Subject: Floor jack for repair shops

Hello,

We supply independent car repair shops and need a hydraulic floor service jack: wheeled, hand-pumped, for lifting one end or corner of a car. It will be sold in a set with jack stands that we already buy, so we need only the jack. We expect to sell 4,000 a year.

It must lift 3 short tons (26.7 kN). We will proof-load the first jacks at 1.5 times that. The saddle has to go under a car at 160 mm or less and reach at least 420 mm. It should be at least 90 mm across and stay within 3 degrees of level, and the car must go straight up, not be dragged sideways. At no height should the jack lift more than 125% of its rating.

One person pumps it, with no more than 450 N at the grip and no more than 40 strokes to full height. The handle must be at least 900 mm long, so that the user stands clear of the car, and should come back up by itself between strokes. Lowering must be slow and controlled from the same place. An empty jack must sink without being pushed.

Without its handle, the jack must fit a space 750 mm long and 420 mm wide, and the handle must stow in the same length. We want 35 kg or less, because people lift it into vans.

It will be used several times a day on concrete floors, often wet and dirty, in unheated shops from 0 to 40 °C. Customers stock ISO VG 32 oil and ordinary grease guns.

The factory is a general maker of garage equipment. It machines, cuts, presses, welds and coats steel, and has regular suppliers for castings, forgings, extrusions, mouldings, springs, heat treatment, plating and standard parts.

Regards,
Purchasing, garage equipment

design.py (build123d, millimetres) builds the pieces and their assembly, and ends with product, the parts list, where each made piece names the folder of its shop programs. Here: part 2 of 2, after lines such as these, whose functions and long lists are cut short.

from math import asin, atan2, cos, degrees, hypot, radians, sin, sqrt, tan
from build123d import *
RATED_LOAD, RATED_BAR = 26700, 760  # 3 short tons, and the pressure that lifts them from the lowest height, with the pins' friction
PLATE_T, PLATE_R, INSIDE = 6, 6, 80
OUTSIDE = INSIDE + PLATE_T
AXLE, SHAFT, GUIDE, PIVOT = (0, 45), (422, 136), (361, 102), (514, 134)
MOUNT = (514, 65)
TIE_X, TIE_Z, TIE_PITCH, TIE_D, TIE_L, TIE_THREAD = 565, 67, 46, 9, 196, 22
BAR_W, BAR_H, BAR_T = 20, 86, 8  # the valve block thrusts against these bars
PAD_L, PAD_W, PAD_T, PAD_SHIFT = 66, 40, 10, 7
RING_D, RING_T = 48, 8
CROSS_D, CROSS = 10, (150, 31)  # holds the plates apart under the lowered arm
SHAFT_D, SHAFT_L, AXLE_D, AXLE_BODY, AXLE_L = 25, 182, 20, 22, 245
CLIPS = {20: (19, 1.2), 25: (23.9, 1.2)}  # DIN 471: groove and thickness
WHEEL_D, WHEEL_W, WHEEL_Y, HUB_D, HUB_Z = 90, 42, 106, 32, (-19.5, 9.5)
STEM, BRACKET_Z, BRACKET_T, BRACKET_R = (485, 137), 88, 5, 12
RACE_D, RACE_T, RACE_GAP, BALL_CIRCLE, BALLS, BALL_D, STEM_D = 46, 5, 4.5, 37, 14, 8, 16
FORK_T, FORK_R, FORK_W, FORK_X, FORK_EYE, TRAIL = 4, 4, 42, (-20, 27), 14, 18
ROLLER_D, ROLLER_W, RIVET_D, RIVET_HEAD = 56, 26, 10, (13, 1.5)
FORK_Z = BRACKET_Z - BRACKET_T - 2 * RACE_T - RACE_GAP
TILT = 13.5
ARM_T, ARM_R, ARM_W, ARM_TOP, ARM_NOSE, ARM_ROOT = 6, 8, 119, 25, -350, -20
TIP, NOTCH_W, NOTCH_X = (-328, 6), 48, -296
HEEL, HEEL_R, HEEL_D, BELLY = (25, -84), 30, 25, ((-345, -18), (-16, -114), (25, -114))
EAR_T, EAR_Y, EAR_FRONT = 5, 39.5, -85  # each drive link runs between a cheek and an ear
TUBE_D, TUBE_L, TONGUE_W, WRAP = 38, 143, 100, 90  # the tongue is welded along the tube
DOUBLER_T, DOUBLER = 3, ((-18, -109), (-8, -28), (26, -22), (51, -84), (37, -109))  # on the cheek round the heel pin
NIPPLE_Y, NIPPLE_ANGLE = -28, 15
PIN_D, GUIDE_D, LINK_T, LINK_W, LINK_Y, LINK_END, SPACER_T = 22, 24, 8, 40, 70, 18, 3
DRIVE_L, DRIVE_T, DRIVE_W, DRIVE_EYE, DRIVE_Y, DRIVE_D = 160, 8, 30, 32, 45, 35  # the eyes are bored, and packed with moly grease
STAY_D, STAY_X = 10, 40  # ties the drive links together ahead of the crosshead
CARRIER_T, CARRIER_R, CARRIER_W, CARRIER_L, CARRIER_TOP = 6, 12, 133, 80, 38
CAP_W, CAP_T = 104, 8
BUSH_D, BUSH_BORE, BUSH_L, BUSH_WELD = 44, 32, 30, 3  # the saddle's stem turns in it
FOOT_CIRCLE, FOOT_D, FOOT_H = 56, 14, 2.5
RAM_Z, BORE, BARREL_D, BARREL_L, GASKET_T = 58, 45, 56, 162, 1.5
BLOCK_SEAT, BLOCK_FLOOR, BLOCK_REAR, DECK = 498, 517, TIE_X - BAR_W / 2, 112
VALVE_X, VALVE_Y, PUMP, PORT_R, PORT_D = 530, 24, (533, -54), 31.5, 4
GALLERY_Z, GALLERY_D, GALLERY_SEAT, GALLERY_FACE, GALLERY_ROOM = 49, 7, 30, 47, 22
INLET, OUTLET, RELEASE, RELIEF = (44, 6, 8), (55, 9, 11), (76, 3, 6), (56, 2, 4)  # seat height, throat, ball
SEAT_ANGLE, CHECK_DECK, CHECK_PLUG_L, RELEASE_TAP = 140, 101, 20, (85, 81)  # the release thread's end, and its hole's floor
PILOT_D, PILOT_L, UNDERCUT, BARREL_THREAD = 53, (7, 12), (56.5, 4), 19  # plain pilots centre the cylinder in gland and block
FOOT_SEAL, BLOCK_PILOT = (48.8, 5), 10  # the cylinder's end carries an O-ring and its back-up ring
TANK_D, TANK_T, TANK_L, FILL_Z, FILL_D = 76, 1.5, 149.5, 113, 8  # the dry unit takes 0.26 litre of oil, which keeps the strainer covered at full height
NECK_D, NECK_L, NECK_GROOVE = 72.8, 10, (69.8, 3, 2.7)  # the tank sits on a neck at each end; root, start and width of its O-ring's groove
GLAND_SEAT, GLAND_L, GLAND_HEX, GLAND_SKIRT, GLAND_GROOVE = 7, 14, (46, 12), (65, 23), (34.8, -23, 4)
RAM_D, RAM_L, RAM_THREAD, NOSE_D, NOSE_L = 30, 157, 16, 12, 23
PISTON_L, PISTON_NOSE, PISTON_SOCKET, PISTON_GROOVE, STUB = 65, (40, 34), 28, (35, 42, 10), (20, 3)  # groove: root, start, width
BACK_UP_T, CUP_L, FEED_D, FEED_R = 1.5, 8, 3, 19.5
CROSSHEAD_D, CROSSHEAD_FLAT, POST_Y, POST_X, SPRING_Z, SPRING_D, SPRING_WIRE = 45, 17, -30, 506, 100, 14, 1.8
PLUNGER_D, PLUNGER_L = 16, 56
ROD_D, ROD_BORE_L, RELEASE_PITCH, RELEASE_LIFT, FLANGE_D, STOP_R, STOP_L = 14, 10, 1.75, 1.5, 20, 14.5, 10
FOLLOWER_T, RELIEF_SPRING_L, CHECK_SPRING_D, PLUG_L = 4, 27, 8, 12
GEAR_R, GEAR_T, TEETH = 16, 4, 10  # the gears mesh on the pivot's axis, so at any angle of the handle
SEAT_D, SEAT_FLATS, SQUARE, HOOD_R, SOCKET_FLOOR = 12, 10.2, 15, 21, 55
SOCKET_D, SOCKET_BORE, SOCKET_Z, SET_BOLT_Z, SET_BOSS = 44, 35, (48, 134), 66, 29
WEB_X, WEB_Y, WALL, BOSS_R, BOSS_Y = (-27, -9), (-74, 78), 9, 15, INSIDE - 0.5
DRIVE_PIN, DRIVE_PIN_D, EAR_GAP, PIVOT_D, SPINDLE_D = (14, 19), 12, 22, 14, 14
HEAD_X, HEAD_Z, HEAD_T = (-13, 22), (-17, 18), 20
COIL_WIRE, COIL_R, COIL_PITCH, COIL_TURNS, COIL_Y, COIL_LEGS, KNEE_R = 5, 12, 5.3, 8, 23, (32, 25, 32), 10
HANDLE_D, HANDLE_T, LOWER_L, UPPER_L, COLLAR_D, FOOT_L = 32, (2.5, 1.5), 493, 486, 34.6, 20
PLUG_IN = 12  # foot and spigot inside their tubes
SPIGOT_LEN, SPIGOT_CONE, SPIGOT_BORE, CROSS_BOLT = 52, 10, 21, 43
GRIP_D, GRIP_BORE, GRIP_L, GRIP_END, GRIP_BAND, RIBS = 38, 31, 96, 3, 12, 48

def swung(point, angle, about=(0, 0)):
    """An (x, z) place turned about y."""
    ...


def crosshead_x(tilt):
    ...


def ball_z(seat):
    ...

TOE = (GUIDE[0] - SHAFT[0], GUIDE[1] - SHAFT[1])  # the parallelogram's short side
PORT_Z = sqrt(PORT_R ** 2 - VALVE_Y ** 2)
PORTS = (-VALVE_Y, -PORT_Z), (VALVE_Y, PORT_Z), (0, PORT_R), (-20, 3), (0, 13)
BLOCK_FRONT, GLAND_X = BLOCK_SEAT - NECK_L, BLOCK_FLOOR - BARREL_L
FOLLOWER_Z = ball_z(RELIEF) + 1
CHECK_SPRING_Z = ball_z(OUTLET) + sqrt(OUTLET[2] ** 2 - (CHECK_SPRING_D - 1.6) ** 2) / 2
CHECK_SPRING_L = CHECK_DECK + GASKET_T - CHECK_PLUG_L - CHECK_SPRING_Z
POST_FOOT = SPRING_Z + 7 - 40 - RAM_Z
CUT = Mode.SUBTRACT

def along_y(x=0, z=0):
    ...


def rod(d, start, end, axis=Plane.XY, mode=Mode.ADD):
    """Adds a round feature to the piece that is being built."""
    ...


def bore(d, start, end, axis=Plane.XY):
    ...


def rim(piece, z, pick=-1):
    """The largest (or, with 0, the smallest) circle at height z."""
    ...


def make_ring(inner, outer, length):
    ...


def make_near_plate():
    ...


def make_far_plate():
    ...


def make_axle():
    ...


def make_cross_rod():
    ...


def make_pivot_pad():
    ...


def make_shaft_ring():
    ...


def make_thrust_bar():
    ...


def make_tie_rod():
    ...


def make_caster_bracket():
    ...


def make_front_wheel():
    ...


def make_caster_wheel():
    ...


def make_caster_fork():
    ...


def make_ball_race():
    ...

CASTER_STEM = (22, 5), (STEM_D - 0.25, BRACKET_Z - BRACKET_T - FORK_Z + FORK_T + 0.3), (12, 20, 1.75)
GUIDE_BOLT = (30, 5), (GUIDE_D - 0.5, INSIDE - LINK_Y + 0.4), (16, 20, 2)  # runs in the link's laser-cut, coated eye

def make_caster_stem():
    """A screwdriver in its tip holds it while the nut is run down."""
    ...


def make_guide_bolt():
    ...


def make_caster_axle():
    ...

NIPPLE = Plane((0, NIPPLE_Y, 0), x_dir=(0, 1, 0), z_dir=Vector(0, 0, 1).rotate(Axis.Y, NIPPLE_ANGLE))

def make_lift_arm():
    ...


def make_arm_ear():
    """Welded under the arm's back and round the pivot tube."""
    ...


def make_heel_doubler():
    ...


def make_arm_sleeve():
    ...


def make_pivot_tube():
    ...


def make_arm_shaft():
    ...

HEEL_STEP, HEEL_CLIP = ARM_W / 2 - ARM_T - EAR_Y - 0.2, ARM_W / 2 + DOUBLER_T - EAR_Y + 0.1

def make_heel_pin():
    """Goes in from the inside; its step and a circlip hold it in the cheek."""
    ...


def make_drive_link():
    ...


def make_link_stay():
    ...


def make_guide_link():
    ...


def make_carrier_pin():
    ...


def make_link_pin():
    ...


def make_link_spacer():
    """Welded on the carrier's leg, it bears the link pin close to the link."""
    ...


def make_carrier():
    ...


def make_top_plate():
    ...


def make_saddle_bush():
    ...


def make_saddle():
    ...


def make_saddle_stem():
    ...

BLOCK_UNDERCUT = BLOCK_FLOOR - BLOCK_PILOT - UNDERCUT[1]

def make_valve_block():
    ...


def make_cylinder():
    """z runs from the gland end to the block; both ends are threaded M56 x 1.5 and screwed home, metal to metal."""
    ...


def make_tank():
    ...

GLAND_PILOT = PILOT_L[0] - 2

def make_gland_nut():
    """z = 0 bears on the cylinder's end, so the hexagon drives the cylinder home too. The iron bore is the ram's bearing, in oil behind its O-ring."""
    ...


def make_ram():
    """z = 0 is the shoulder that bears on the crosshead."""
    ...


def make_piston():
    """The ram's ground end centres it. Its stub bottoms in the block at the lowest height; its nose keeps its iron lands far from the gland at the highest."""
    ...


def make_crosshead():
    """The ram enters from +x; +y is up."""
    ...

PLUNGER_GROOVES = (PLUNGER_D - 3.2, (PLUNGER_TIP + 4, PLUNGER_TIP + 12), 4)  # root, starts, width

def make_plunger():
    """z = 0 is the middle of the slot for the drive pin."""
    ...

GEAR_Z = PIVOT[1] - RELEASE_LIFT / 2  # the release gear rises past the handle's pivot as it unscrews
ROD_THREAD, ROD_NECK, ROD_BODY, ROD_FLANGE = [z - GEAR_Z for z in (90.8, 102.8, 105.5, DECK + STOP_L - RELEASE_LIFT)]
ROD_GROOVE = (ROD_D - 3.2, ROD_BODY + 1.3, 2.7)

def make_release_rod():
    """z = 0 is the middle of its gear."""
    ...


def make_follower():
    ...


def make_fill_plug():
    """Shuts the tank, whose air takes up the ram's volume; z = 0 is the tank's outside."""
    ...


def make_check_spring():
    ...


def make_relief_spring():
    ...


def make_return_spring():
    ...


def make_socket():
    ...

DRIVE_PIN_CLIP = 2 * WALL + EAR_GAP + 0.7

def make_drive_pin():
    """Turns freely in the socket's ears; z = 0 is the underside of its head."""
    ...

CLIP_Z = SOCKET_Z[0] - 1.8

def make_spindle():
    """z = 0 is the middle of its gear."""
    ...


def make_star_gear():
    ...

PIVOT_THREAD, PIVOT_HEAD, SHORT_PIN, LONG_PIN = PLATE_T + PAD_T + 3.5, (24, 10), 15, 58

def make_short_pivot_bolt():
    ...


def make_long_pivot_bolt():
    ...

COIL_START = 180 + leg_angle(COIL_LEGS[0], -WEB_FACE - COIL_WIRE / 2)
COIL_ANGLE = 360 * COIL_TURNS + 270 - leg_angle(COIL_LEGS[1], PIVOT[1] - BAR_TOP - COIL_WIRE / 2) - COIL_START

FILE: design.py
def coil_path():
    """Leg, coil, and leg with its knee; seen from the near side, the wire winds anticlockwise away from the viewer."""
    coil = Helix(COIL_PITCH, COIL_PITCH * COIL_ANGLE / 360, COIL_R, lefthand=True).rotate(Axis.Z, -COIL_START)
    first, last = [Vector((coil % t).X, (coil % t).Y).normalized() for t in (0, 1)]
    knee = coil @ 1 + last * COIL_LEGS[1]
    tail = FilletPolyline(coil @ 1, knee, (knee.X + COIL_LEGS[2], knee.Y, INSIDE - 4 - COIL_Y), radius=KNEE_R)
    return Line(coil @ 0 - first * COIL_LEGS[0], coil @ 0), coil, tail


def make_torsion_spring():
    leg, coil, tail = coil_path()
    with BuildPart() as p:
        with BuildSketch(Plane(leg @ 0, z_dir=leg % 0)):
            Circle(COIL_WIRE / 2)
        sweep(path=Wire([*leg.edges(), *coil.edges(), *tail.edges()]), is_frenet=True)
    return p.part


# ---- Handle

LOWER_BORE, UPPER_BORE = [HANDLE_D - 2 * wall for wall in HANDLE_T]


def make_lower_handle():
    with BuildPart() as p:
        add(make_ring(LOWER_BORE, HANDLE_D, LOWER_L))
        bore(6, -HANDLE_D, 0, along_y(0, LOWER_L - CROSS_BOLT))
        bore(6, 0, HANDLE_D, along_y(0, LOWER_L - CROSS_BOLT))  # M6
    return p.part


def make_handle_foot():
    """The socket's bolt stands in the neck; the square takes the spindle."""
    with BuildPart() as p:
        with BuildSketch(Plane.XZ):
            plug = LOWER_BORE / 2 - 0.25
            Polygon((0, 0), (COLLAR_D / 2 - 1, 0), (COLLAR_D / 2, 1), (COLLAR_D / 2, 4), (13.5, 7.5), (13.5, FOOT_L - 5), (HANDLE_D / 2, FOOT_L - 1),
                    (HANDLE_D / 2, FOOT_L), (plug, FOOT_L), (plug, FOOT_L + PLUG_IN), (0, FOOT_L + PLUG_IN), align=None)
        revolve(axis=Axis.Z)
        bore(SQUARE + 1, 0, FOOT_L + PLUG_IN)
        Box(SQUARE + 0.5, SQUARE + 0.5, 4 * FOOT_L, mode=CUT)
    return p.part


def make_upper_handle():
    return make_ring(UPPER_BORE, HANDLE_D, UPPER_L)


def make_handle_spigot():
    neck, plug, shoulder = LOWER_BORE / 2 - 0.25, UPPER_BORE / 2 - 0.25, SPIGOT_LEN + SPIGOT_CONE
    with BuildPart() as p:
        with BuildSketch(Plane.XZ):
            Polygon((SPIGOT_BORE / 2, 0), (neck - 0.8, 0), (neck, 0.8), (neck, SPIGOT_LEN), (HANDLE_D / 2, shoulder - 1), (HANDLE_D / 2, shoulder), (plug, shoulder),
                    (plug, shoulder + PLUG_IN), (SPIGOT_BORE / 2, shoulder + PLUG_IN), align=None)
        revolve(axis=Axis.Z)
        bore(6.6, -HANDLE_D, HANDLE_D, along_y(0, SPIGOT_LEN - CROSS_BOLT))
    return p.part


def make_grip():
    """z = 0 is its mouth."""
    with BuildPart() as p:
        rod(GRIP_D, 0, GRIP_L)
        fillet(rim(p, GRIP_L), 2.5)
        with BuildSketch(Plane.XY.offset(GRIP_BAND)):
            with PolarLocations(GRIP_D / 2, RIBS):
                Circle(0.7)
        extrude(amount=GRIP_L, mode=CUT)
        bore(GRIP_BORE, 0, GRIP_L - GRIP_END)
        bore(10, 0, GRIP_L)
    return p.part


# ---- Standard parts

def make_hexagon(flats, height):
    corner = flats / sqrt(3)
    with BuildPart() as p:
        with BuildSketch():
            RegularPolygon(corner, 6)
        extrude(amount=height)
        with BuildSketch(Plane.XZ):
            Polygon((flats / 2, height), (corner + 1, height - (corner + 1 - flats / 2) * 0.6), (corner + 1, height), align=None)
        revolve(axis=Axis.Z, mode=CUT)
    return p.part


def make_nut(d, flats, height, flange=0):
    with BuildPart() as p:
        add(make_hexagon(flats, height))
        if flange:
            rod(flange, 0, 2)
        bore(d, 0, height)
    return p.part


def make_hex_bolt(d, length, flats, height):
    with BuildPart() as p:
        add(make_hexagon(flats, height))
        rod(d, -length, 0)
        chamfer(rim(p, -length), 0.6)
    return p.part


def make_socket_screw(d, length, key, head=None):
    with BuildPart() as p:
        rod(d, -length, 0)
        chamfer(rim(p, -length), 0.6)
        if head:
            rod(head[0], 0, head[1])
        with BuildSketch(Plane.XY.offset(head[1] if head else 0)):
            RegularPolygon(key / 2, 6, major_radius=False)
        extrude(amount=-0.7 * key, mode=CUT)
    return p.part


def make_split_ring(inner, outer, thickness):
    with BuildPart() as p:
        add(make_ring(inner, outer, thickness))
        with Locations((outer / 2, 0, 0)):
            Box(outer, 0.8, 3 * thickness, mode=CUT)
    return p.part


def make_circlip(d):
    root, thickness = CLIPS[d]
    with BuildPart() as p:
        with BuildSketch():
            with Locations((-0.5, 0)):
                Circle(root / 2 + 2.3)
            with Locations(*[(root / 2 + 1.6, y) for y in (-3, 3)]):
                Circle(2.3)
                Circle(1, mode=CUT)
            Circle(root / 2, mode=CUT)
            Rectangle(d, 1.6, align=(Align.MIN, Align.CENTER), mode=CUT)
        extrude(amount=thickness)
    return p.part


def make_e_clip(root, outer, thickness):
    with BuildPart() as p:
        add(make_ring(root, outer, thickness))
        with Locations((outer / 2, 0, 0)):
            Box(outer, 0.86 * root, 4, mode=CUT)
    return p.part


def make_countersunk_screw():
    with BuildPart() as p:
        add(make_socket_screw(6, 16, 4))
        with BuildSketch(Plane.XZ):
            Polygon((2.5, 0), (6.72, 0), (2.5, -4.22), align=None)
        revolve(axis=Axis.Z)
    return p.part


def make_stop_screw():
    with BuildPart() as p:
        add(make_socket_screw(8, 1, 4, (13, 5.5)))
        rod(8, -STOP_L, 0)
        rod(6, -STOP_L - 11, 0)
    return p.part


def make_dowel(d, length, head=0):
    with BuildPart() as p:
        rod(d, 0, length)
        chamfer(rim(p, 0), d / 10)
        if head:
            rod(head, length, length + 3.6)
            fillet(rim(p, length + 3.6), 3)
    return p.part


def make_nipple():
    with BuildPart() as p:
        add(make_hexagon(7, 3))
        rod(6, -5.5, 0)
        rod(4, 3, 6)
        with Locations((0, 0, 7)):
            Sphere(3.25)
        bore(1.5, -5.5, 11)
    return p.part


def make_strainer():
    with BuildPart() as p:
        rod(PORT_D + 0.08, 0, 10)
        rod(6, -1, 0)
        bore(3, -1, 10)
    return p.part


def make_ball(d):
    with BuildPart() as p:
        Sphere(d / 2)
    return p.part


def make_cup():
    """A U-cup with its lips as they stand free; z = 0 is its heel."""
    inner, outer, middle = PISTON_GROOVE[0] / 2, BORE / 2, (PISTON_GROOVE[0] + BORE) / 4
    with BuildPart() as p:
        with BuildSketch(Plane.XZ):
            Polygon((inner, 0), (outer, 0), (outer, 3), (outer + 0.5, CUP_L - 1), (outer - 0.5, CUP_L), (middle + 1, CUP_L), (middle + 0.5, 4.5),
                    (middle - 0.5, 4.5), (middle - 1, CUP_L), (inner + 0.5, CUP_L), (inner - 0.5, CUP_L - 1), (inner, 3), align=None)
        revolve(axis=Axis.Z)
    return p.part


def make_o_ring(inner, cord):
    with BuildPart() as p:
        Torus((inner + cord) / 2, cord / 2)
    return p.part


def across(place, y, side=1):
    """Stands a piece at an (x, z) place, y from the middle on one side, its z pointing outward."""
    return Pos(place[0], side * y, place[1]) * Rot(-90 * side, 0, 0)


def lying(x, y, height, heading, rise):
    """Lays a piece on the floor, its z pointing toward the tail."""
    return Pos(x, y, height) * Rot(0, 0, heading) * Rot(0, 90 - rise, 0)


if __name__ == "__main__":
    SIDES = (-1, 1)
    tip, heel, ram_x = swung(TIP, TILT, SHAFT), swung(HEEL, TILT, SHAFT), crosshead_x(TILT)
    toe = (tip[0] + TOE[0], tip[1] + TOE[1])
    ties = [(TIE_X, TIE_Z + k * TIE_PITCH / 2) for k in SIDES]
    arm = Pos(SHAFT[0], 0, SHAFT[1]) * Rot(0, TILT, 0)
    carrier = Pos(tip[0], 0, tip[1])
    deck = carrier * Pos(0, 0, CARRIER_TOP + CAP_T)
    guide = Pos((toe[0] + GUIDE[0]) / 2, 0, (toe[1] + GUIDE[1]) / 2) * Rot(0, degrees(atan2(toe[1] - GUIDE[1], GUIDE[0] - toe[0])), 0)
    drive = Pos(ram_x, 0, RAM_Z) * Rot(0, degrees(atan2(RAM_Z - heel[1], heel[0] - ram_x)), 0)
    casters = [Pos(STEM[0], s * STEM[1], 0) for s in SIDES]
    socket = Pos(PIVOT[0], 0, PIVOT[1])
    spindle = socket * Pos(-GEAR_R, 0, 0)
    release = Pos(VALVE_X, 0, GEAR_Z) * Rot(0, 0, 180 / TEETH)
    drive_pin = (PIVOT[0] + DRIVE_PIN[0], PIVOT[1] + DRIVE_PIN[1])
    plunger = Pos(*PUMP, drive_pin[1])
    check, relief = Pos(VALVE_X, -VALVE_Y, 0), Pos(VALVE_X, VALVE_Y, 0)
    lower = lying(21, -233, COLLAR_D / 2, -1.2, -0.14) * Rot(0, 0, 25)
    upper = lying(23, -313, HANDLE_D / 2 - 0.45, -0.9, 0.43) * Rot(0, 0, 55)
    coil = Pos(PIVOT[0], COIL_Y, PIVOT[1]) * Rot(-90, 0, 0)

    def on_ram(x):
        return Pos(x, 0, RAM_Z) * Rot(0, 90, 0) * Rot(0, 0, 180)

    piston_x = ram_x + CROSSHEAD_FLAT + RAM_L - PISTON_SOCKET
    tank_x, tank_ring = BLOCK_SEAT - TANK_L - 0.25, NECK_GROOVE[1] + NECK_GROOVE[2] / 2
    gallery_ball = ball_z((GALLERY_SEAT, GALLERY_D, 8))
    adjuster_z = FOLLOWER_Z + FOLLOWER_T + RELIEF_SPRING_L
    ball8, gear, race = make_ball(8), make_star_gear(), make_ball_race()
    washer10, washer12, washer16 = make_split_ring(10.2, 18.1, 2.2), make_split_ring(12.2, 21.1, 2.5), make_split_ring(16.2, 27.4, 3.5)
    assembly = Compound(children=[
        Pos(0, -INSIDE, 0) * make_near_plate(),  # Near side plate
        Pos(0, INSIDE, 0) * make_far_plate(),  # Far side plate
        across(AXLE, -AXLE_L / 2) * make_axle(),  # Front axle
        across(CROSS, 0) * make_cross_rod(),  # Cross rod
        *[across(PIVOT, OUTSIDE, s) * make_pivot_pad() for s in SIDES],  # Pivot pad
        *[across(SHAFT, INSIDE - RING_T, s) * make_shaft_ring() for s in SIDES],  # Shaft ring
        *[across((TIE_X, TIE_Z), INSIDE - BAR_T, s) * make_thrust_bar() for s in SIDES],  # Thrust bar
        *[Pos(STEM[0], s * OUTSIDE, BRACKET_Z) * Rot(0, 0, 90 - 90 * s) * make_caster_bracket() for s in SIDES],  # Caster bracket
        *[across(t, -TIE_L / 2) * make_tie_rod() for t in ties],  # Tie rod
        *[across(t, OUTSIDE, s) * make_nut(10, 15, 10, 21.8) for s in SIDES for t in ties],  # Flange nut
        *[across(AXLE, WHEEL_Y, s) * make_front_wheel() for s in SIDES],  # Front wheel
        *[across(AXLE, AXLE_L / 2 - 6.4, s) * make_ring(21, 37, 3) for s in SIDES],  # Wheel washer
        *[across(AXLE, AXLE_L / 2 - 3.25, s) * Rot(0, 0, 60 * s) * make_circlip(AXLE_D) for s in SIDES],  # Wheel circlip
        *[c * Pos(0, 0, FORK_Z) * make_caster_fork() for c in casters],  # Caster fork

        *[c * across((TRAIL, ROLLER_D / 2), 0) * make_caster_wheel() for c in casters],  # Caster wheel
        *[c * across((TRAIL, ROLLER_D / 2), 0) * make_caster_axle() for c in casters],  # Caster axle
        *[c * Pos(0, 0, BRACKET_Z - BRACKET_T) * make_caster_stem() for c in casters],  # Caster stem
        *[c * place * race for c in casters for place in (Pos(0, 0, FORK_Z), Pos(0, 0, BRACKET_Z - BRACKET_T) * Rot(180, 0, 0))],  # Ball race
        *[c * Pos(0, 0, FORK_Z + RACE_T + RACE_GAP / 2) * place * ball8 for c in casters for place in PolarLocations(BALL_CIRCLE / 2, BALLS)],  # Caster ball
        *[c * Pos(0, 0, BRACKET_Z) * washer12 for c in casters],  # Caster washer
        *[c * Pos(0, 0, BRACKET_Z + 2.5) * make_nut(12, 18, 10.8) for c in casters],  # Caster nut

        arm * make_lift_arm(),  # Lift arm
        *[arm * across((0, 0), -s * (EAR_Y + EAR_T / 2), -1) * make_arm_ear() for s in SIDES],  # Arm ear
        *[arm * across((0, 0), -s * (ARM_W + DOUBLER_T) / 2, -1) * make_heel_doubler() for s in SIDES],  # Heel doubler
        *[arm * across((0, 0), ARM_W / 2, s) * make_arm_sleeve() for s in SIDES],  # Arm sleeve
        arm * Rot(0, NIPPLE_ANGLE - 90, 0) * Rot(-90, 0, 0) * make_pivot_tube(),  # Pivot tube
        arm * Location(NIPPLE.offset(TUBE_D / 2)) * make_nipple(),  # Grease nipple
        across(SHAFT, -SHAFT_L / 2) * make_arm_shaft(),  # Arm shaft
        *[across(SHAFT, OUTSIDE + 0.15, s) * Rot(0, 0, -20 * s) * make_circlip(SHAFT_D) for s in SIDES],  # Shaft circlip
        *[across(heel, EAR_Y, s) * make_heel_pin() for s in SIDES],  # Heel pin
        *[across(heel, EAR_Y + HEEL_CLIP + 0.05, s) * make_circlip(HEEL_D) for s in SIDES],  # Heel circlip
        *[drive * across((0, 0), DRIVE_Y, s) * make_drive_link() for s in SIDES],  # Drive link
        drive * across((-STAY_X, 0), 0) * make_link_stay(),  # Link stay
        *[drive * across((-STAY_X, 0), DRIVE_Y + DRIVE_T - 0.03, s) * make_countersunk_screw() for s in SIDES],  # Stay screw
        *[guide * across((0, 0), LINK_Y + LINK_T / 2, s) * make_guide_link() for s in SIDES],  # Guide link
        *[across(GUIDE, INSIDE, s) * make_guide_bolt() for s in SIDES],  # Guide bolt
        *[across(GUIDE, OUTSIDE, s) * washer16 for s in SIDES],  # Guide washer
        *[across(GUIDE, OUTSIDE + 3.5, s) * make_nut(16, 24, 8) for s in SIDES],  # Guide nut
        across(toe, 0) * make_link_pin(),  # Link pin
        *[across(toe, CARRIER_W / 2, s) * make_link_spacer() for s in SIDES],  # Link spacer
        carrier * make_carrier(),  # Carrier
        across(tip, 0) * make_carrier_pin(),  # Carrier pin
        deck * Pos(0, 0, -CAP_T) * make_top_plate(),  # Top plate
        deck * Pos(0, 0, -BUSH_L) * make_saddle_bush(),  # Saddle bush
        deck * Pos(0, 0, FOOT_H) * Rot(0, 0, 32) * make_saddle(),  # Saddle
        deck * make_saddle_stem(),  # Saddle stem
        make_valve_block(),  # Valve block
        *[across(MOUNT, OUTSIDE, s) * washer12 for s in SIDES],  # Block washer
        *[across(MOUNT, OUTSIDE + 2.5, s) * make_socket_screw(12, 25, 10, (18, 12)) for s in SIDES],  # Block screw
        on_ram(GLAND_X) * make_cylinder(),  # Cylinder
        on_ram(BLOCK_FLOOR - FOOT_SEAL[1]) * make_split_ring(PILOT_D - 4, PILOT_D, 1.4),  # Cylinder back-up ring
        on_ram(BLOCK_FLOOR - FOOT_SEAL[1] + 2.7) * make_o_ring(48.5, 2.5),  # Cylinder O-ring
        *[on_ram(x) * make_o_ring(69.5, 2) for x in (BLOCK_SEAT - tank_ring, GLAND_X - GLAND_SEAT + tank_ring)],  # Tank O-ring
        on_ram(tank_x) * make_tank(),  # Tank
        Pos(tank_x + FILL_Z, 0, RAM_Z + TANK_D / 2) * make_fill_plug(),  # Fill plug
        on_ram(GLAND_X) * make_gland_nut(),  # Gland nut
        on_ram(GLAND_X + GLAND_GROOVE[1] + GLAND_GROOVE[2] / 2) * make_o_ring(29.5, 3),  # Ram O-ring
        on_ram(ram_x + CROSSHEAD_FLAT) * make_ram(),  # Ram
        on_ram(piston_x) * make_piston(),  # Piston
        on_ram(piston_x + PISTON_GROOVE[1]) * make_split_ring(PISTON_GROOVE[0], BORE, BACK_UP_T),  # Piston back-up ring
        on_ram(piston_x + PISTON_GROOVE[1] + BACK_UP_T) * make_cup(),  # Piston cup
        across((ram_x, RAM_Z), 0, -1) * make_crosshead(),  # Crosshead
        Pos(ram_x, 0, RAM_Z - 20) * make_dowel(4, 40),  # Ram pin
        Pos(ram_x, POST_Y, RAM_Z + POST_FOOT) * make_dowel(6, 40, 10.5),  # Crosshead post
        Pos(POST_X, POST_Y, SPRING_Z - 18) * make_dowel(6, 25, 10.5),  # Block post
        Pos(ram_x + 3, POST_Y, SPRING_Z) * Rot(0, 90, 0) * make_return_spring(),  # Return spring
        Pos(BLOCK_FRONT, -VALVE_Y, RAM_Z - PORT_Z) * Rot(0, 90, 0) * make_strainer(),  # Strainer
        check * Pos(0, 0, ball_z(INLET)) * ball8,  # Inlet ball
        check * Pos(0, 0, ball_z(OUTLET)) * make_ball(OUTLET[2]),  # Outlet ball
        check * Pos(0, 0, CHECK_SPRING_Z) * make_check_spring(),  # Check spring
        relief * Pos(0, 0, ball_z(RELIEF)) * make_ball(RELIEF[2]),  # Relief ball
        relief * Pos(0, 0, FOLLOWER_Z) * make_follower(),  # Follower
        relief * Pos(0, 0, FOLLOWER_Z + FOLLOWER_T) * make_relief_spring(),  # Relief spring
        relief * Pos(0, 0, adjuster_z + 10) * make_socket_screw(14, 10, 6),  # Relief screw
        *[v * Pos(0, 0, z) * make_ring(14.2, 20, GASKET_T) for v, z in ((check, CHECK_DECK), (relief, DECK))],  # Plug washer
        check * Pos(0, 0, CHECK_DECK + GASKET_T) * make_socket_screw(14, CHECK_PLUG_L, 12, (21, 14)),  # Check plug
        relief * Pos(0, 0, DECK + GASKET_T) * make_socket_screw(14, PLUG_L, 6, (19, 3)),  # Valve plug
        Pos(VALVE_X, gallery_ball, GALLERY_Z) * ball8,  # Gallery ball
        across((VALVE_X, GALLERY_Z), gallery_ball + 14) * make_socket_screw(10, 10, 5),  # Gallery screw
        Pos(VALVE_X, 0, ball_z(RELEASE)) * make_ball(RELEASE[2]),  # Release ball
        release * make_release_rod(),  # Release rod
        release * Pos(0, 0, ROD_GROOVE[1] + ROD_GROOVE[2] / 2) * make_o_ring(10.5, 2),  # Release O-ring
        Pos(VALVE_X + STOP_R, 0, DECK + STOP_L) * make_stop_screw(),  # Stop screw
        plunger * make_plunger(),  # Plunger
        *[plunger * Pos(0, 0, z + 1.4) * make_o_ring(12.5, 2) for z in PLUNGER_GROOVES[1]],  # Plunger O-ring
        *[plunger * Pos(0, 0, z + 2.8) * make_split_ring(PLUNGER_GROOVES[0], PLUNGER_D, 1.2) for z in PLUNGER_GROOVES[1]],  # Plunger back-up ring
        socket * make_socket(),  # Handle socket
        across(drive_pin, WEB_Y[0] - 0.35) * make_drive_pin(),  # Drive pin
        across(drive_pin, WEB_Y[0] - 0.325 + DRIVE_PIN_CLIP) * Rot(0, 0, 180) * make_e_clip(9, 18.5, 1.1),  # Drive pin clip
        socket * Pos(SET_BOSS - GEAR_R, 0, SET_BOLT_Z) * Rot(0, 90, 0) * washer10,  # Handle bolt washer
        socket * Pos(SET_BOSS - GEAR_R + 2.2, 0, SET_BOLT_Z) * Rot(0, 90, 0) * make_hex_bolt(10, 16, 16, 6.4),  # Handle bolt
        spindle * make_spindle(),  # Spindle
        spindle * Pos(0, 0, CLIP_Z + 0.025) * make_e_clip(12, 23, 1.3),  # Spindle clip
        *[place * gear for place in (spindle, release)],  # Star gear
        *[place * Pos(0, 0, GEAR_T / 2) * washer10 for place in (spindle * Rot(180, 0, 0), release)],  # Gear washer
        *[place * Pos(0, 0, GEAR_T / 2 + 2.2) * make_nut(10, 16, 5) for place in (spindle * Rot(180, 0, 0), release)],  # Gear nut
        *[across(PIVOT, OUTSIDE + PAD_T, s) * washer16 for s in SIDES],  # Pivot washer
        across(PIVOT, INSIDE + PIVOT_THREAD, -1) * Rot(0, 0, 20) * make_short_pivot_bolt(),  # Short pivot bolt
        across(PIVOT, INSIDE + PIVOT_THREAD) * make_long_pivot_bolt(),  # Long pivot bolt
        coil * make_torsion_spring(),  # Torsion spring
        lower * make_handle_foot(),  # Handle foot
        lower * Pos(0, 0, FOOT_L) * make_lower_handle(),  # Lower handle
        lower * across((0, FOOT_L + LOWER_L - CROSS_BOLT), HANDLE_D / 2, -1) * make_hex_bolt(6, 35, 10, 4),  # Joint bolt
        upper * make_handle_spigot(),  # Handle spigot
        upper * Pos(0, 0, SPIGOT_LEN + SPIGOT_CONE) * make_upper_handle(),  # Upper handle
        upper * Pos(0, 0, SPIGOT_LEN + SPIGOT_CONE + UPPER_L + GRIP_END - GRIP_L) * make_grip(),  # Grip
    ])

    def made(material, finish, **more):
        return {"material": material, "finish": finish, **more}

    def bought(name, material="steel", finish="zinc steel", **more):
        return {"bought": name, "material": material, "finish": finish, **more}

    def thread(male, d, pitch, start, end):
        return {"male": male, "d": d, "pitch": pitch, "from": start if isinstance(start, tuple) else (0, 0, start), "to": end if isinstance(end, tuple) else (0, 0, end)}

    def xyz(place, y=0):
        return [place[0], y, place[1]]

    def port(k, face):
        return [face + 3, PORTS[k][0], RAM_Z + PORTS[k][1]]

    def copies(*names):
        """Names with the number of copies, or alone for a single one."""
        return [f"{n if isinstance(n, str) else n[0]}-{k + 1}" for n in names for k in range(1 if isinstance(n, str) else n[1])]

    def put(copy, way, travel, **more):
        return {"put": [copy] if isinstance(copy, str) else copy, "from": way, "travel": travel, **more}

    def pair(name, travel, inward=1):
        """The near and the far copy, each from its own side."""
        return [put(f"{name}-{k + 1}", [0, s * inward, 0], travel) for k, s in enumerate(SIDES)]

    def hinge(name, on, moves, at, axis, **more):
        return {"name": name, "type": "hinge", "on": on, "moves": moves, "at": at, "axis": axis, **more}

    def slide(name, moves, at, axis, travel, **more):
        return {"name": name, "type": "slide", "on": "frame", "moves": moves, "at": at, "axis": axis, "range": travel, **more}

    GREY, WHITE, BLACK, ZINC, BARE = "#7c7d80 paint", "white paint", "#3a3a3c paint", "zinc steel", "steel"
    # The bent S355 plates are S355MC, which takes a radius of one thickness; the carrier's S700MC needs two
    S235, S355, C45, CRMO, CASE, FREE, BOLT = ("mild steel S235", "structural steel S355", "steel C45", "alloy steel 42CrMo4", "case-hardening steel 16MnCr5",
                                               "free-cutting steel 11SMnPb30", "bolt steel 23MnB4")
    X, Y, Z, FRONT, NEAR, BELOW = [1, 0, 0], [0, 1, 0], [0, 0, 1], [-1, 0, 0], [0, -1, 0], [0, 0, -1]
    low, high = piston_x + PISTON_L + STUB[1] - BLOCK_FLOOR, piston_x - GLAND_X
    pump_stroke = drive_pin[1] + HEAD_Z[0] - DECK
    swing = degrees(atan2(DRIVE_PIN[1], DRIVE_PIN[0]) - asin((DRIVE_PIN[1] - pump_stroke) / hypot(*DRIVE_PIN)))
    inlet_lift = ball_z(OUTLET) - ball_z(INLET) - (OUTLET[2] + INLET[2]) / 2
    opening = 360 * RELEASE_LIFT / RELEASE_PITCH
    spring_ends = [list((coil * Pos(coil_path()[2 * t] @ t)).position) for t in (0, 1)]
    pieces = {
        "Near side plate": made(S355, GREY, threads=[thread(False, 16, 1.5, (PIVOT[0], 0, PIVOT[1]), (PIVOT[0], -PLATE_T, PIVOT[1]))]),
        "Far side plate": made(S355, GREY, threads=[thread(False, 16, 1.5, (PIVOT[0], 0, PIVOT[1]), (PIVOT[0], PLATE_T, PIVOT[1]))]),
        "Pivot pad": made(S235, GREY, threads=[thread(False, 16, 1.5, 0, PAD_T)]),
        **{n: made(S235, GREY) for n in ("Cross rod", "Link spacer")},
        **{n: made(S355, GREY) for n in ("Caster bracket", "Caster fork", "Shaft ring", "Thrust bar", "Lift arm", "Arm ear", "Heel doubler", "Arm sleeve", "Pivot tube", "Guide link", "Saddle bush")},
        **{n: made("structural steel S700MC", GREY) for n in ("Carrier", "Top plate")},
        **{n: made(CRMO, GREY) for n in ("Front axle", "Drive link")},
        **{n: made(CRMO, "blackened steel") for n in ("Crosshead", "Drive pin")},
        "Heel pin": made(CASE, "blackened steel"),
        "Link stay": made(FREE, ZINC, threads=[thread(False, 6, 1, s * DRIVE_Y, s * (DRIVE_Y - 13)) for s in SIDES]),
        **{n: made("cold-heading steel C10C", GREY, set=True) for n in ("Link pin", "Carrier pin")},
        **{n: made(S355, WHITE) for n in ("Saddle stem", "Handle foot", "Lower handle", "Handle spigot", "Upper handle")},
        "Saddle": made(C45, WHITE),
        "Tie rod": made(S355, GREY, threads=[thread(True, 10, 1.5, 0, TIE_THREAD), thread(True, 10, 1.5, TIE_L, TIE_L - TIE_THREAD)]),
        **{n: made("ductile iron", BLACK) for n in ("Front wheel", "Caster wheel")},
        "Caster axle": made("cold-heading steel C10C", ZINC, set=True),
        "Caster stem": made(BOLT, ZINC, threads=[thread(True, 12, 1.75, CASTER_STEM[2][1], 2)]),
        "Guide bolt": made(BOLT, ZINC, threads=[thread(True, 16, 2, GUIDE_BOLT[2][1], 2)]),
        "Short pivot bolt": made(BOLT, ZINC, threads=[thread(True, 16, 1.5, 0, -PIVOT_THREAD)]),
        "Long pivot bolt": made(BOLT, ZINC, threads=[thread(True, 16, 1.5, 0, -PIVOT_THREAD)]),
        "Ball race": made(CASE, BARE),
        "Arm shaft": made(CRMO, ZINC),
        "Valve block": made("ductile iron", BLACK, threads=[thread(False, BARREL_D, 1.5, (BLOCK_FRONT, 0, RAM_Z), (BLOCK_UNDERCUT, 0, RAM_Z)),
                                                            thread(False, 12, -RELEASE_PITCH, (VALVE_X, 0, DECK - ROD_BORE_L), (VALVE_X, 0, RELEASE_TAP[0]))]),
        "Cylinder": made(CRMO, BARE, threads=[thread(True, BARREL_D, 1.5, z, z + way * BARREL_THREAD) for z, way in ((PILOT_L[0], 1), (BARREL_L - PILOT_L[1], -1))]),
        "Tank": made(S235, BLACK),

        "Gland nut": made("ductile iron", BLACK, threads=[thread(False, BARREL_D, 1.5, GLAND_SKIRT[1], GLAND_PILOT + UNDERCUT[1])]),
        "Ram": made(CRMO, "chrome", threads=[thread(True, 12, 1.5, RAM_L + RAM_THREAD, RAM_L + 3)]),
        "Piston": made("ductile iron", BARE, threads=[thread(False, 12, 1.5, PISTON_SOCKET, PISTON_SOCKET + RAM_THREAD + 3)]),
        "Plunger": made(C45, "blackened steel"),
        "Release rod": made(C45, ZINC, threads=[thread(True, 12, -RELEASE_PITCH, ROD_THREAD, ROD_NECK)]),
        "Follower": made(FREE, BARE),
        "Fill plug": made("rubber NBR", "black rubber"),
        **{n: made("spring steel", BARE) for n in ("Check spring", "Relief spring", "Return spring", "Torsion spring")},
        "Handle socket": made("ductile iron", GREY),
        "Spindle": made(C45, ZINC),
        "Star gear": made(CASE, ZINC),
        "Grip": made("TPE", "#3a3a3c plastic"),
    }
    pieces = {name: {"folder": name.lower().replace(" ", "_"), **piece} for name, piece in pieces.items()} | {
        "Flange nut": bought("serrated flange nut DIN 6923 M10", threads=[thread(False, 10, 1.5, 0, 10)]),
        "Wheel washer": {"bought": "ISO7089 M20"},
        "Caster nut": {"bought": "ISO4032 M12"},
        "Guide nut": {"bought": "ISO4035 M16"},
        "Gear nut": {"bought": "ISO4035 M10"},
        "Block screw": {"bought": "ISO4762 M12x25"},
        "Gallery screw": {"bought": "ISO4026 M10x10"},  # set with thread locker
        "Stay screw": {"bought": "ISO10642 M6x16"},  # set with thread locker
        "Handle bolt": {"bought": "ISO4017 M10x16"},
        "Joint bolt": {"bought": "ISO4017 M6x35"},

        "Spindle clip": {"bought": "DIN6799 12"},
        "Drive pin clip": {"bought": "DIN6799 9"},
        "Stop screw": bought("shoulder screw ISO 7379 8 x 10 M6, with locking patch", finish="blackened steel", threads=[thread(True, 6, 1, -STOP_L, -STOP_L - 11)]),
        "Ram pin": bought("spring pin ISO 8752 4 x 40", "spring steel", "blackened steel"),
        **{n: bought(f"round head grooved pin ISO 8746 6 x {length}") for n, length in (("Crosshead post", 40), ("Block post", 25))},  # three grooves grip the hole
        **{n: bought(f"circlip DIN 471 {d}", "spring steel", "blackened steel", flexible=True) for n, d in (("Wheel circlip", AXLE_D), ("Shaft circlip", SHAFT_D), ("Heel circlip", HEEL_D))},
        **{n: bought(f"split washer DIN 127 M{d}", "spring steel") for n, d in (("Caster washer", 12), ("Block washer", 12), ("Guide washer", 16), ("Pivot washer", 16),
                                                                                ("Gear washer", 10), ("Handle bolt washer", 10))},
        **{n: {"bought": f"BALL {d}"} for n, d in (("Caster ball", BALL_D), ("Inlet ball", INLET[2]), ("Outlet ball", OUTLET[2]), ("Relief ball", RELIEF[2]),
                                                   ("Release ball", RELEASE[2]), ("Gallery ball", 8))},
        **{n: {"bought": f"ORING {size}", "material": "rubber NBR"} for n, size in (("Ram O-ring", "29.5x3"), ("Cylinder O-ring", "48.5x2.5"), ("Tank O-ring", "69.5x2"),
                                                                                    ("Release O-ring", "10.5x2"), ("Plunger O-ring", "12.5x2"))},  # 90 Shore A where they hold pressure
        "Piston cup": bought("piston U-cup seal 35 x 45 x 8, polyurethane 95 Shore A", "TPU", "#2a5fa8 plastic"),
        "Piston back-up ring": bought("split back-up ring 35 x 45 x 1.5", "acetal (POM)", "white plastic", flexible=True),
        "Plunger back-up ring": bought("split back-up ring 12.8 x 16", "PTFE", "white plastic", flexible=True),
        "Cylinder back-up ring": bought("split back-up ring 49 x 53 x 1.4", "acetal (POM)", "white plastic"),
        "Plug washer": bought("copper sealing ring DIN 7603 14 x 20", "copper", "copper"),
        "Check plug": bought("socket cap screw DIN 912 M14 x 1.5 x 20, class 12.9", finish="blackened steel", threads=[thread(True, 14, 1.5, 0, -CHECK_PLUG_L)]),  # 110 Nm: twice the oil's lift
        "Valve plug": bought("screw plug DIN 908 M14 x 1.5", threads=[thread(True, 14, 1.5, 0, -PLUG_L)]),
        "Relief screw": bought("set screw DIN 913 M14 x 1.5 x 10, with locking patch", threads=[thread(True, 14, 1.5, 0, -10)]),
        "Grease nipple": bought("grease nipple DIN 71412 A M6", threads=[thread(True, 6, 1, 0, -5.5)]),
        "Strainer": bought("push-in gauze strainer 4 x 10", "brass", "brass"),
    }
    arm_copies = {
        "arm": copies("Lift arm", "Pivot tube", "Grease nipple", ("Arm ear", 2), ("Heel doubler", 2), ("Arm sleeve", 2), ("Heel pin", 2), ("Heel circlip", 2)),
        "carrier": copies("Carrier", "Carrier pin", "Top plate", "Saddle bush", ("Link spacer", 2)),
        "drive links": copies(("Drive link", 2), "Link stay", ("Stay screw", 2)),
    }
    product = {
        "name": "Hydraulic floor service jack, 3 ton",
        "yearly": 4000,
        "pieces": pieces,
        "bodies": {
            "frame": copies("Near side plate", "Far side plate"),
            **arm_copies,
            "guide links": copies(("Guide link", 2), "Link pin"),
            "saddle": copies("Saddle", "Saddle stem"),
            "ram": copies("Ram", "Piston", "Piston cup", "Piston back-up ring", "Crosshead", "Ram pin", "Crosshead post"),
            "socket": copies("Handle socket", "Drive pin", "Drive pin clip", "Handle bolt", "Handle bolt washer"),
            "plunger": copies("Plunger", ("Plunger O-ring", 2), ("Plunger back-up ring", 2)),
            "spindle": copies("Spindle", "Spindle clip", "Star gear", "Gear washer", "Gear nut"),
            "release rod": copies("Release rod", "Release O-ring") + ["Star gear-2", "Gear washer-2", "Gear nut-2"],
            "inlet ball": copies("Inlet ball"),
            "outlet ball": copies("Outlet ball"),
            "release ball": copies("Release ball"),
            "relief ball": copies("Relief ball", "Follower"),
            **{f"wheel {k}": [f"Front wheel-{k}"] for k in (1, 2)},
            **{f"caster {k}": [f"Caster fork-{k}", f"Caster axle-{k}", f"Ball race-{2 * k - 1}"] for k in (1, 2)},
            **{f"caster wheel {k}": [f"Caster wheel-{k}"] for k in (1, 2)},
        },
        "joins": [  # welds are MIG
            *[[f"{n}-{k}", plate, "weld"] for k, plate in enumerate(copies("Near side plate", "Far side plate"), 1) for n in ("Pivot pad", "Shaft ring", "Thrust bar", "Caster bracket")],
            *[["Cross rod-1", plate, "weld"] for plate in copies("Near side plate", "Far side plate")],
            *[[a, "Lift arm-1", "weld"] for a in copies("Pivot tube", ("Heel doubler", 2))],
            *[[a, b, "weld"] for a in copies(("Arm ear", 2), ("Arm sleeve", 2)) for b in copies("Lift arm", "Pivot tube")],
            *[[a, "Carrier-1", "weld"] for a in copies("Top plate", "Saddle bush", ("Link spacer", 2))],
            ["Carrier pin-1", "Carrier-1", "stake"], *[["Link pin-1", a, "stake"] for a in copies(("Guide link", 2))],
            *[[f"{a}-1", f"{b}-1", "weld"] for a, b in (("Saddle bush", "Top plate"), ("Saddle stem", "Saddle"), ("Handle foot", "Lower handle"), ("Handle spigot", "Upper handle"))],
            *[[f"Caster axle-{k}", f"Caster fork-{k}", "stake"] for k in (1, 2)],
            *[[f"{a}-1", f"{b}-1", "press"] for a, b in (("Ram pin", "Crosshead"), ("Ram pin", "Ram"), ("Crosshead post", "Crosshead"), ("Block post", "Valve block"),
                                                         ("Piston cup", "Piston"), ("Cylinder O-ring", "Cylinder"), ("Strainer", "Valve block"), ("Fill plug", "Tank"), ("Grip", "Upper handle"))],
        ],
        "joints": [
            slide("ram", "ram", [ram_x, 0, RAM_Z], FRONT, [low, high], holds_by="load"),
            hinge("lift", "frame", "arm", xyz(SHAFT), Y),
            hinge("level", "arm", "carrier", xyz(tip), Y),
            hinge("guide", "frame", "guide links", xyz(GUIDE), Y),
            hinge("drive", "ram", "drive links", [ram_x, 0, RAM_Z], Y),
            hinge("saddle", "carrier", "saddle", list(deck.position), Z, lifts_off=True),
            hinge("pump", "frame", "socket", xyz(PIVOT), Y, range=[0, swing]),
            slide("plunger", "plunger", [*PUMP, DECK], BELOW, [0, pump_stroke]),
            hinge("twist", "socket", "spindle", list(spindle.position), Z, range=[0, opening]),
            {"name": "release", "type": "screw", "on": "frame", "moves": "release rod", "at": [VALVE_X, 0, DECK], "axis": Z, "pitch": -RELEASE_PITCH, "range": [-opening, 0]},
            slide("inlet", "inlet ball", [VALVE_X, -VALVE_Y, INLET[0]], Z, [0, inlet_lift], holds_by="load"),
            slide("outlet", "outlet ball", [VALVE_X, -VALVE_Y, OUTLET[0]], Z, [0, 2], holds_by="load"),
            slide("relief", "relief ball", [VALVE_X, VALVE_Y, RELIEF[0]], Z, [0, 0.6], holds_by="load"),
            slide("drain", "release ball", [VALVE_X, 0, RELEASE[0]], Z, [0, RELEASE_LIFT], holds_by="load", after={"twist": opening}),
            *[hinge(f"wheel {k}", "frame", f"wheel {k}", xyz(AXLE, s * WHEEL_Y), Y) for k, s in enumerate(SIDES, 1)],
            *[hinge(f"swivel {k}", "frame", f"caster {k}", [STEM[0], s * STEM[1], FORK_Z], Z) for k, s in enumerate(SIDES, 1)],
            *[hinge(f"caster wheel {k}", f"caster {k}", f"caster wheel {k}", [STEM[0] + TRAIL, s * STEM[1], ROLLER_D / 2], Y) for k, s in enumerate(SIDES, 1)],
        ],
        "loops": [
            {"between": ["carrier", "guide links"], "at": xyz(toe), "axis": Y},
            {"between": ["drive links", "arm"], "at": xyz(heel), "axis": Y},
            {"between": ["plunger", "socket"], "at": xyz(drive_pin, PUMP[1]), "axis": Y, "type": "slot", "along": X},
        ],
        "couples": [{"follows": "release", "drive": "twist", "ratio": -1, "between": ["Star gear-2", "Star gear-1"]}],
        "stops": [
            {"joint": "ram", "at": low, "between": ["Piston-1", "Valve block-1"]},
            {"joint": "ram", "at": high, "between": ["Piston-1", "Gland nut-1"]},
            {"joint": "pump", "at": 0, "between": ["Handle socket-1", "Valve block-1"]},
            {"joint": "pump", "at": swing, "between": ["Plunger-1", "Valve block-1"]},
            {"joint": "inlet", "at": inlet_lift, "between": ["Inlet ball-1", "Outlet ball-1"]},
            {"joint": "twist", "at": opening, "between": ["Release rod-1", "Stop screw-1"]},
        ],
        "springs": [
            {"copy": "Return spring-1", "from": ["ram", [ram_x + 3, POST_Y, SPRING_Z]], "to": ["frame", [POST_X - 3, POST_Y, SPRING_Z]]},
            {"copy": "Torsion spring-1", "from": ["socket", spring_ends[0]], "to": ["frame", spring_ends[1]]},
            {"copy": "Check spring-1", "from": ["outlet ball", [VALVE_X, -VALVE_Y, CHECK_SPRING_Z]], "to": ["frame", [VALVE_X, -VALVE_Y, CHECK_SPRING_Z + CHECK_SPRING_L]]},
            {"copy": "Relief spring-1", "from": ["relief ball", [VALVE_X, VALVE_Y, FOLLOWER_Z + FOLLOWER_T]], "to": ["frame", [VALVE_X, VALVE_Y, adjuster_z]]},
        ],
        "rolls": {"along": X, "wheels": [[f"{joint} {k}", f"{wheel}-{k}"] for joint, wheel in (("wheel", "Front wheel"), ("caster wheel", "Caster wheel")) for k in (1, 2)]},
        "beside": copies("Handle foot", "Lower handle", "Joint bolt", "Handle spigot", "Upper handle", "Grip"),
        "carries": [{"on": ["Saddle-1"], "newtons": RATED_LOAD}],
        "order": [
            {"group": "far side", "steps": [{"put": ["Far side plate-1"]}, put(["Pivot pad-2", "Caster bracket-2"], Y, 30), put(["Shaft ring-2", "Thrust bar-2"], NEAR, 30)]},
            {"put": ["Near side plate-1"]}, put(["Pivot pad-1", "Caster bracket-1"], NEAR, 30), put(["Shaft ring-1", "Thrust bar-1"], Y, 30),
            put(["Front axle-1", "Cross rod-1"], Y, 80), put("@far side", Y, 80),
            {"group": "drive links", "steps": [{"put": ["Crosshead-1"]}, put("Crosshead post-1", Z, 30), put("Drive link-1", NEAR, 30), put("Link stay-1", FRONT, 30), put("Drive link-2", Y, 30), *pair("Stay screw", 30)]},
            {"group": "carrier", "steps": [{"put": ["Carrier-1"]}, put("Top plate-1", Z, 20), put("Saddle bush-1", Z, 40), *pair("Link spacer", 20)]},
            {"group": "arm", "steps": [{"put": ["Lift arm-1"]}, put("Pivot tube-1", Y, 160), put(copies(("Arm ear", 2)), list(-arm.z_axis.direction), 140), *pair("Arm sleeve", 30), *pair("Heel doubler", 30),
                                       put("@drive links", BELOW, 150), *pair("Heel pin", 32, -1), *pair("Heel circlip", 20), put("@carrier", Z, 120),
                                       put("Carrier pin-1", NEAR, 150), put("Grease nipple-1", list((arm * Location(NIPPLE)).z_axis.direction), 20)]},
            {"group": "ram", "steps": [{"put": ["Ram-1"]}, put("Piston-1", X, 50), put("Piston back-up ring-1", X, 30), put("Piston cup-1", X, 30)]},
            {"group": "cylinder", "steps": [{"put": ["Cylinder-1"]}, put("@ram", X, 240), put("Cylinder back-up ring-1", X, 20), put("Cylinder O-ring-1", X, 20)]},
            {"group": "gland", "steps": [{"put": ["Gland nut-1"]}, put("Ram O-ring-1", FRONT, 30), put("Tank O-ring-2", X, 35)]},
            {"group": "plunger", "steps": [{"put": ["Plunger-1"]}, put(copies(("Plunger back-up ring", 2)), BELOW, 30), put(copies(("Plunger O-ring", 2)), BELOW, 30)]},
            {"group": "power unit", "steps": [
                {"put": ["Valve block-1"]}, put("Strainer-1", FRONT, 30), put("Gallery ball-1", Y, 60), put("Gallery screw-1", Y, 60),
                *[put(c, Z, 90) for c in copies("Inlet ball", "Outlet ball", "Check spring", "Relief ball", "Follower", "Relief spring", "Relief screw", ("Plug washer", 2), "Check plug", "Valve plug", "Release ball")],
                {"group": "release rod", "steps": [{"put": ["Release rod-1"]}, put("Release O-ring-1", BELOW, 40)]},
                put("@release rod", Z, 50), put(["Stop screw-1", "Block post-1"], Z, 50), put("@plunger", Z, 70),
                put("Tank O-ring-1", FRONT, 20), put("@cylinder", FRONT, 40), put("Tank-1", FRONT, 250), put("@gland", FRONT, 130),
                put("Fill plug-1", Z, 20), *[put(f"{n}-2", Z, 30) for n in ("Star gear", "Gear washer", "Gear nut")]]},
            put("@power unit", BELOW, 200),
            *[{"put": [f"{n}-{k}"], "path": [[0, s * 26, 0], [0, 0, -80]]} for n in ("Block washer", "Block screw") for k, s in enumerate(SIDES, 1)],
            put("Return spring-1", Z, 120),
            *pair("Guide link", 20, -1), *pair("Guide bolt", 32, -1), *pair("Guide washer", 30), *pair("Guide nut", 30),
            {"put": ["@arm"], "path": [[-26, 0, 0], [0, 0, 250]]}, put("Link pin-1", NEAR, 170),
            put("Arm shaft-1", NEAR, 200), *pair("Shaft circlip", 20), put("Ram pin-1", BELOW, 60),
            {"group": "socket", "steps": [{"put": ["Handle socket-1"]}, put("Drive pin-1", NEAR, 50), put("Drive pin clip-1", X, 40), *[put(f"{n}-1", X, 70) for n in ("Gear nut", "Gear washer", "Star gear")], put("Spindle-1", Z, 170),
                                          *[put(c, X, 50) for c in copies("Spindle clip", "Handle bolt washer", "Handle bolt")]]},
            {"put": ["@socket"], "path": [[-15, 0, 0], [0, 0, 150]]}, {"put": ["Torsion spring-1"], "path": [[0, 0, 10], [120, 0, 0]]},
            *pair("Pivot washer", 20), put("Short pivot bolt-1", NEAR, 50), put("Long pivot bolt-1", Y, 80),
            put(copies(("Tie rod", 2)), NEAR, 210), put(["Flange nut-1", "Flange nut-2"], NEAR, 20), put(["Flange nut-3", "Flange nut-4"], Y, 20),
            *pair("Front wheel", 60), *pair("Wheel washer", 40), *pair("Wheel circlip", 40),
            *[step for k in (1, 2) for step in (
                {"group": f"caster {k}", "steps": [{"put": [f"Caster fork-{k}"]}, put(f"Caster stem-{k}", BELOW, 100), put(f"Caster wheel-{k}", BELOW, 70), put(f"Caster axle-{k}", NEAR, 60),
                                                   put(f"Ball race-{2 * k - 1}", Z, 50), *[put(c, Z, 50) for c in copies(("Caster ball", k * BALLS))[-BALLS:]], put(f"Ball race-{2 * k}", Z, 50)]},
                put(f"@caster {k}", BELOW, 100), put(f"Caster washer-{k}", Z, 30), put(f"Caster nut-{k}", Z, 30))],
            {"group": "saddle", "steps": [{"put": ["Saddle stem-1"]}, put("Saddle-1", Z, 20)]}, put("@saddle", Z, 50),
            {"group": "lower handle", "steps": [{"put": ["Lower handle-1"]}, put("Handle foot-1", list(-lower.z_axis.direction), 30), put("Joint bolt-1", list(-lower.y_axis.direction), 50)]},
            {"group": "upper handle", "steps": [{"put": ["Upper handle-1"]}, put("Handle spigot-1", list(-upper.z_axis.direction), 30), put("Grip-1", list(upper.z_axis.direction), 110)]},
            put("@lower handle", Z, 50), put("@upper handle", Z, 50),
        ],
        "spec": {
            "size": [625, None, None],
            "work": [{"drive": "ram", "by": "fluid", "out": "lift", "travel": 65}],
            "loads": [{"in": "Cylinder-1", "bar": RATED_BAR}],
            "flows": [  # suction, delivery and release
                {"of": "hydraulic oil", "in": port(0, BLOCK_FLOOR), "out": [*PUMP, GALLERY_Z], "open": {"inlet": inlet_lift}, "shut": {"inlet": 0}},
                {"of": "hydraulic oil", "bar": RATED_BAR, "in": [*PUMP, GALLERY_Z], "out": port(3, BLOCK_FLOOR), "open": {"outlet": 2}, "shut": {"outlet": 0}},
                {"of": "hydraulic oil", "bar": RATED_BAR, "in": port(4, BLOCK_FLOOR), "out": port(2, BLOCK_FRONT), "open": {"twist": opening, "drain": RELEASE_LIFT}, "shut": {"twist": 0, "drain": 0}},
            ],
        },
        "show": [
            {"move": {"twist": opening}, "seconds": 0.5}, {"move": {"drain": RELEASE_LIFT, "ram": low}, "seconds": 1}, {"move": {"drain": 0, "twist": 0}, "seconds": 0.5},
            *[step for k in (1, 2, 3, 4) for step in ({"move": {"pump": swing, "ram": low + (high - low) * k / 4}, "seconds": 0.6}, {"move": {"pump": 0}, "seconds": 0.4})],
        ],
    }
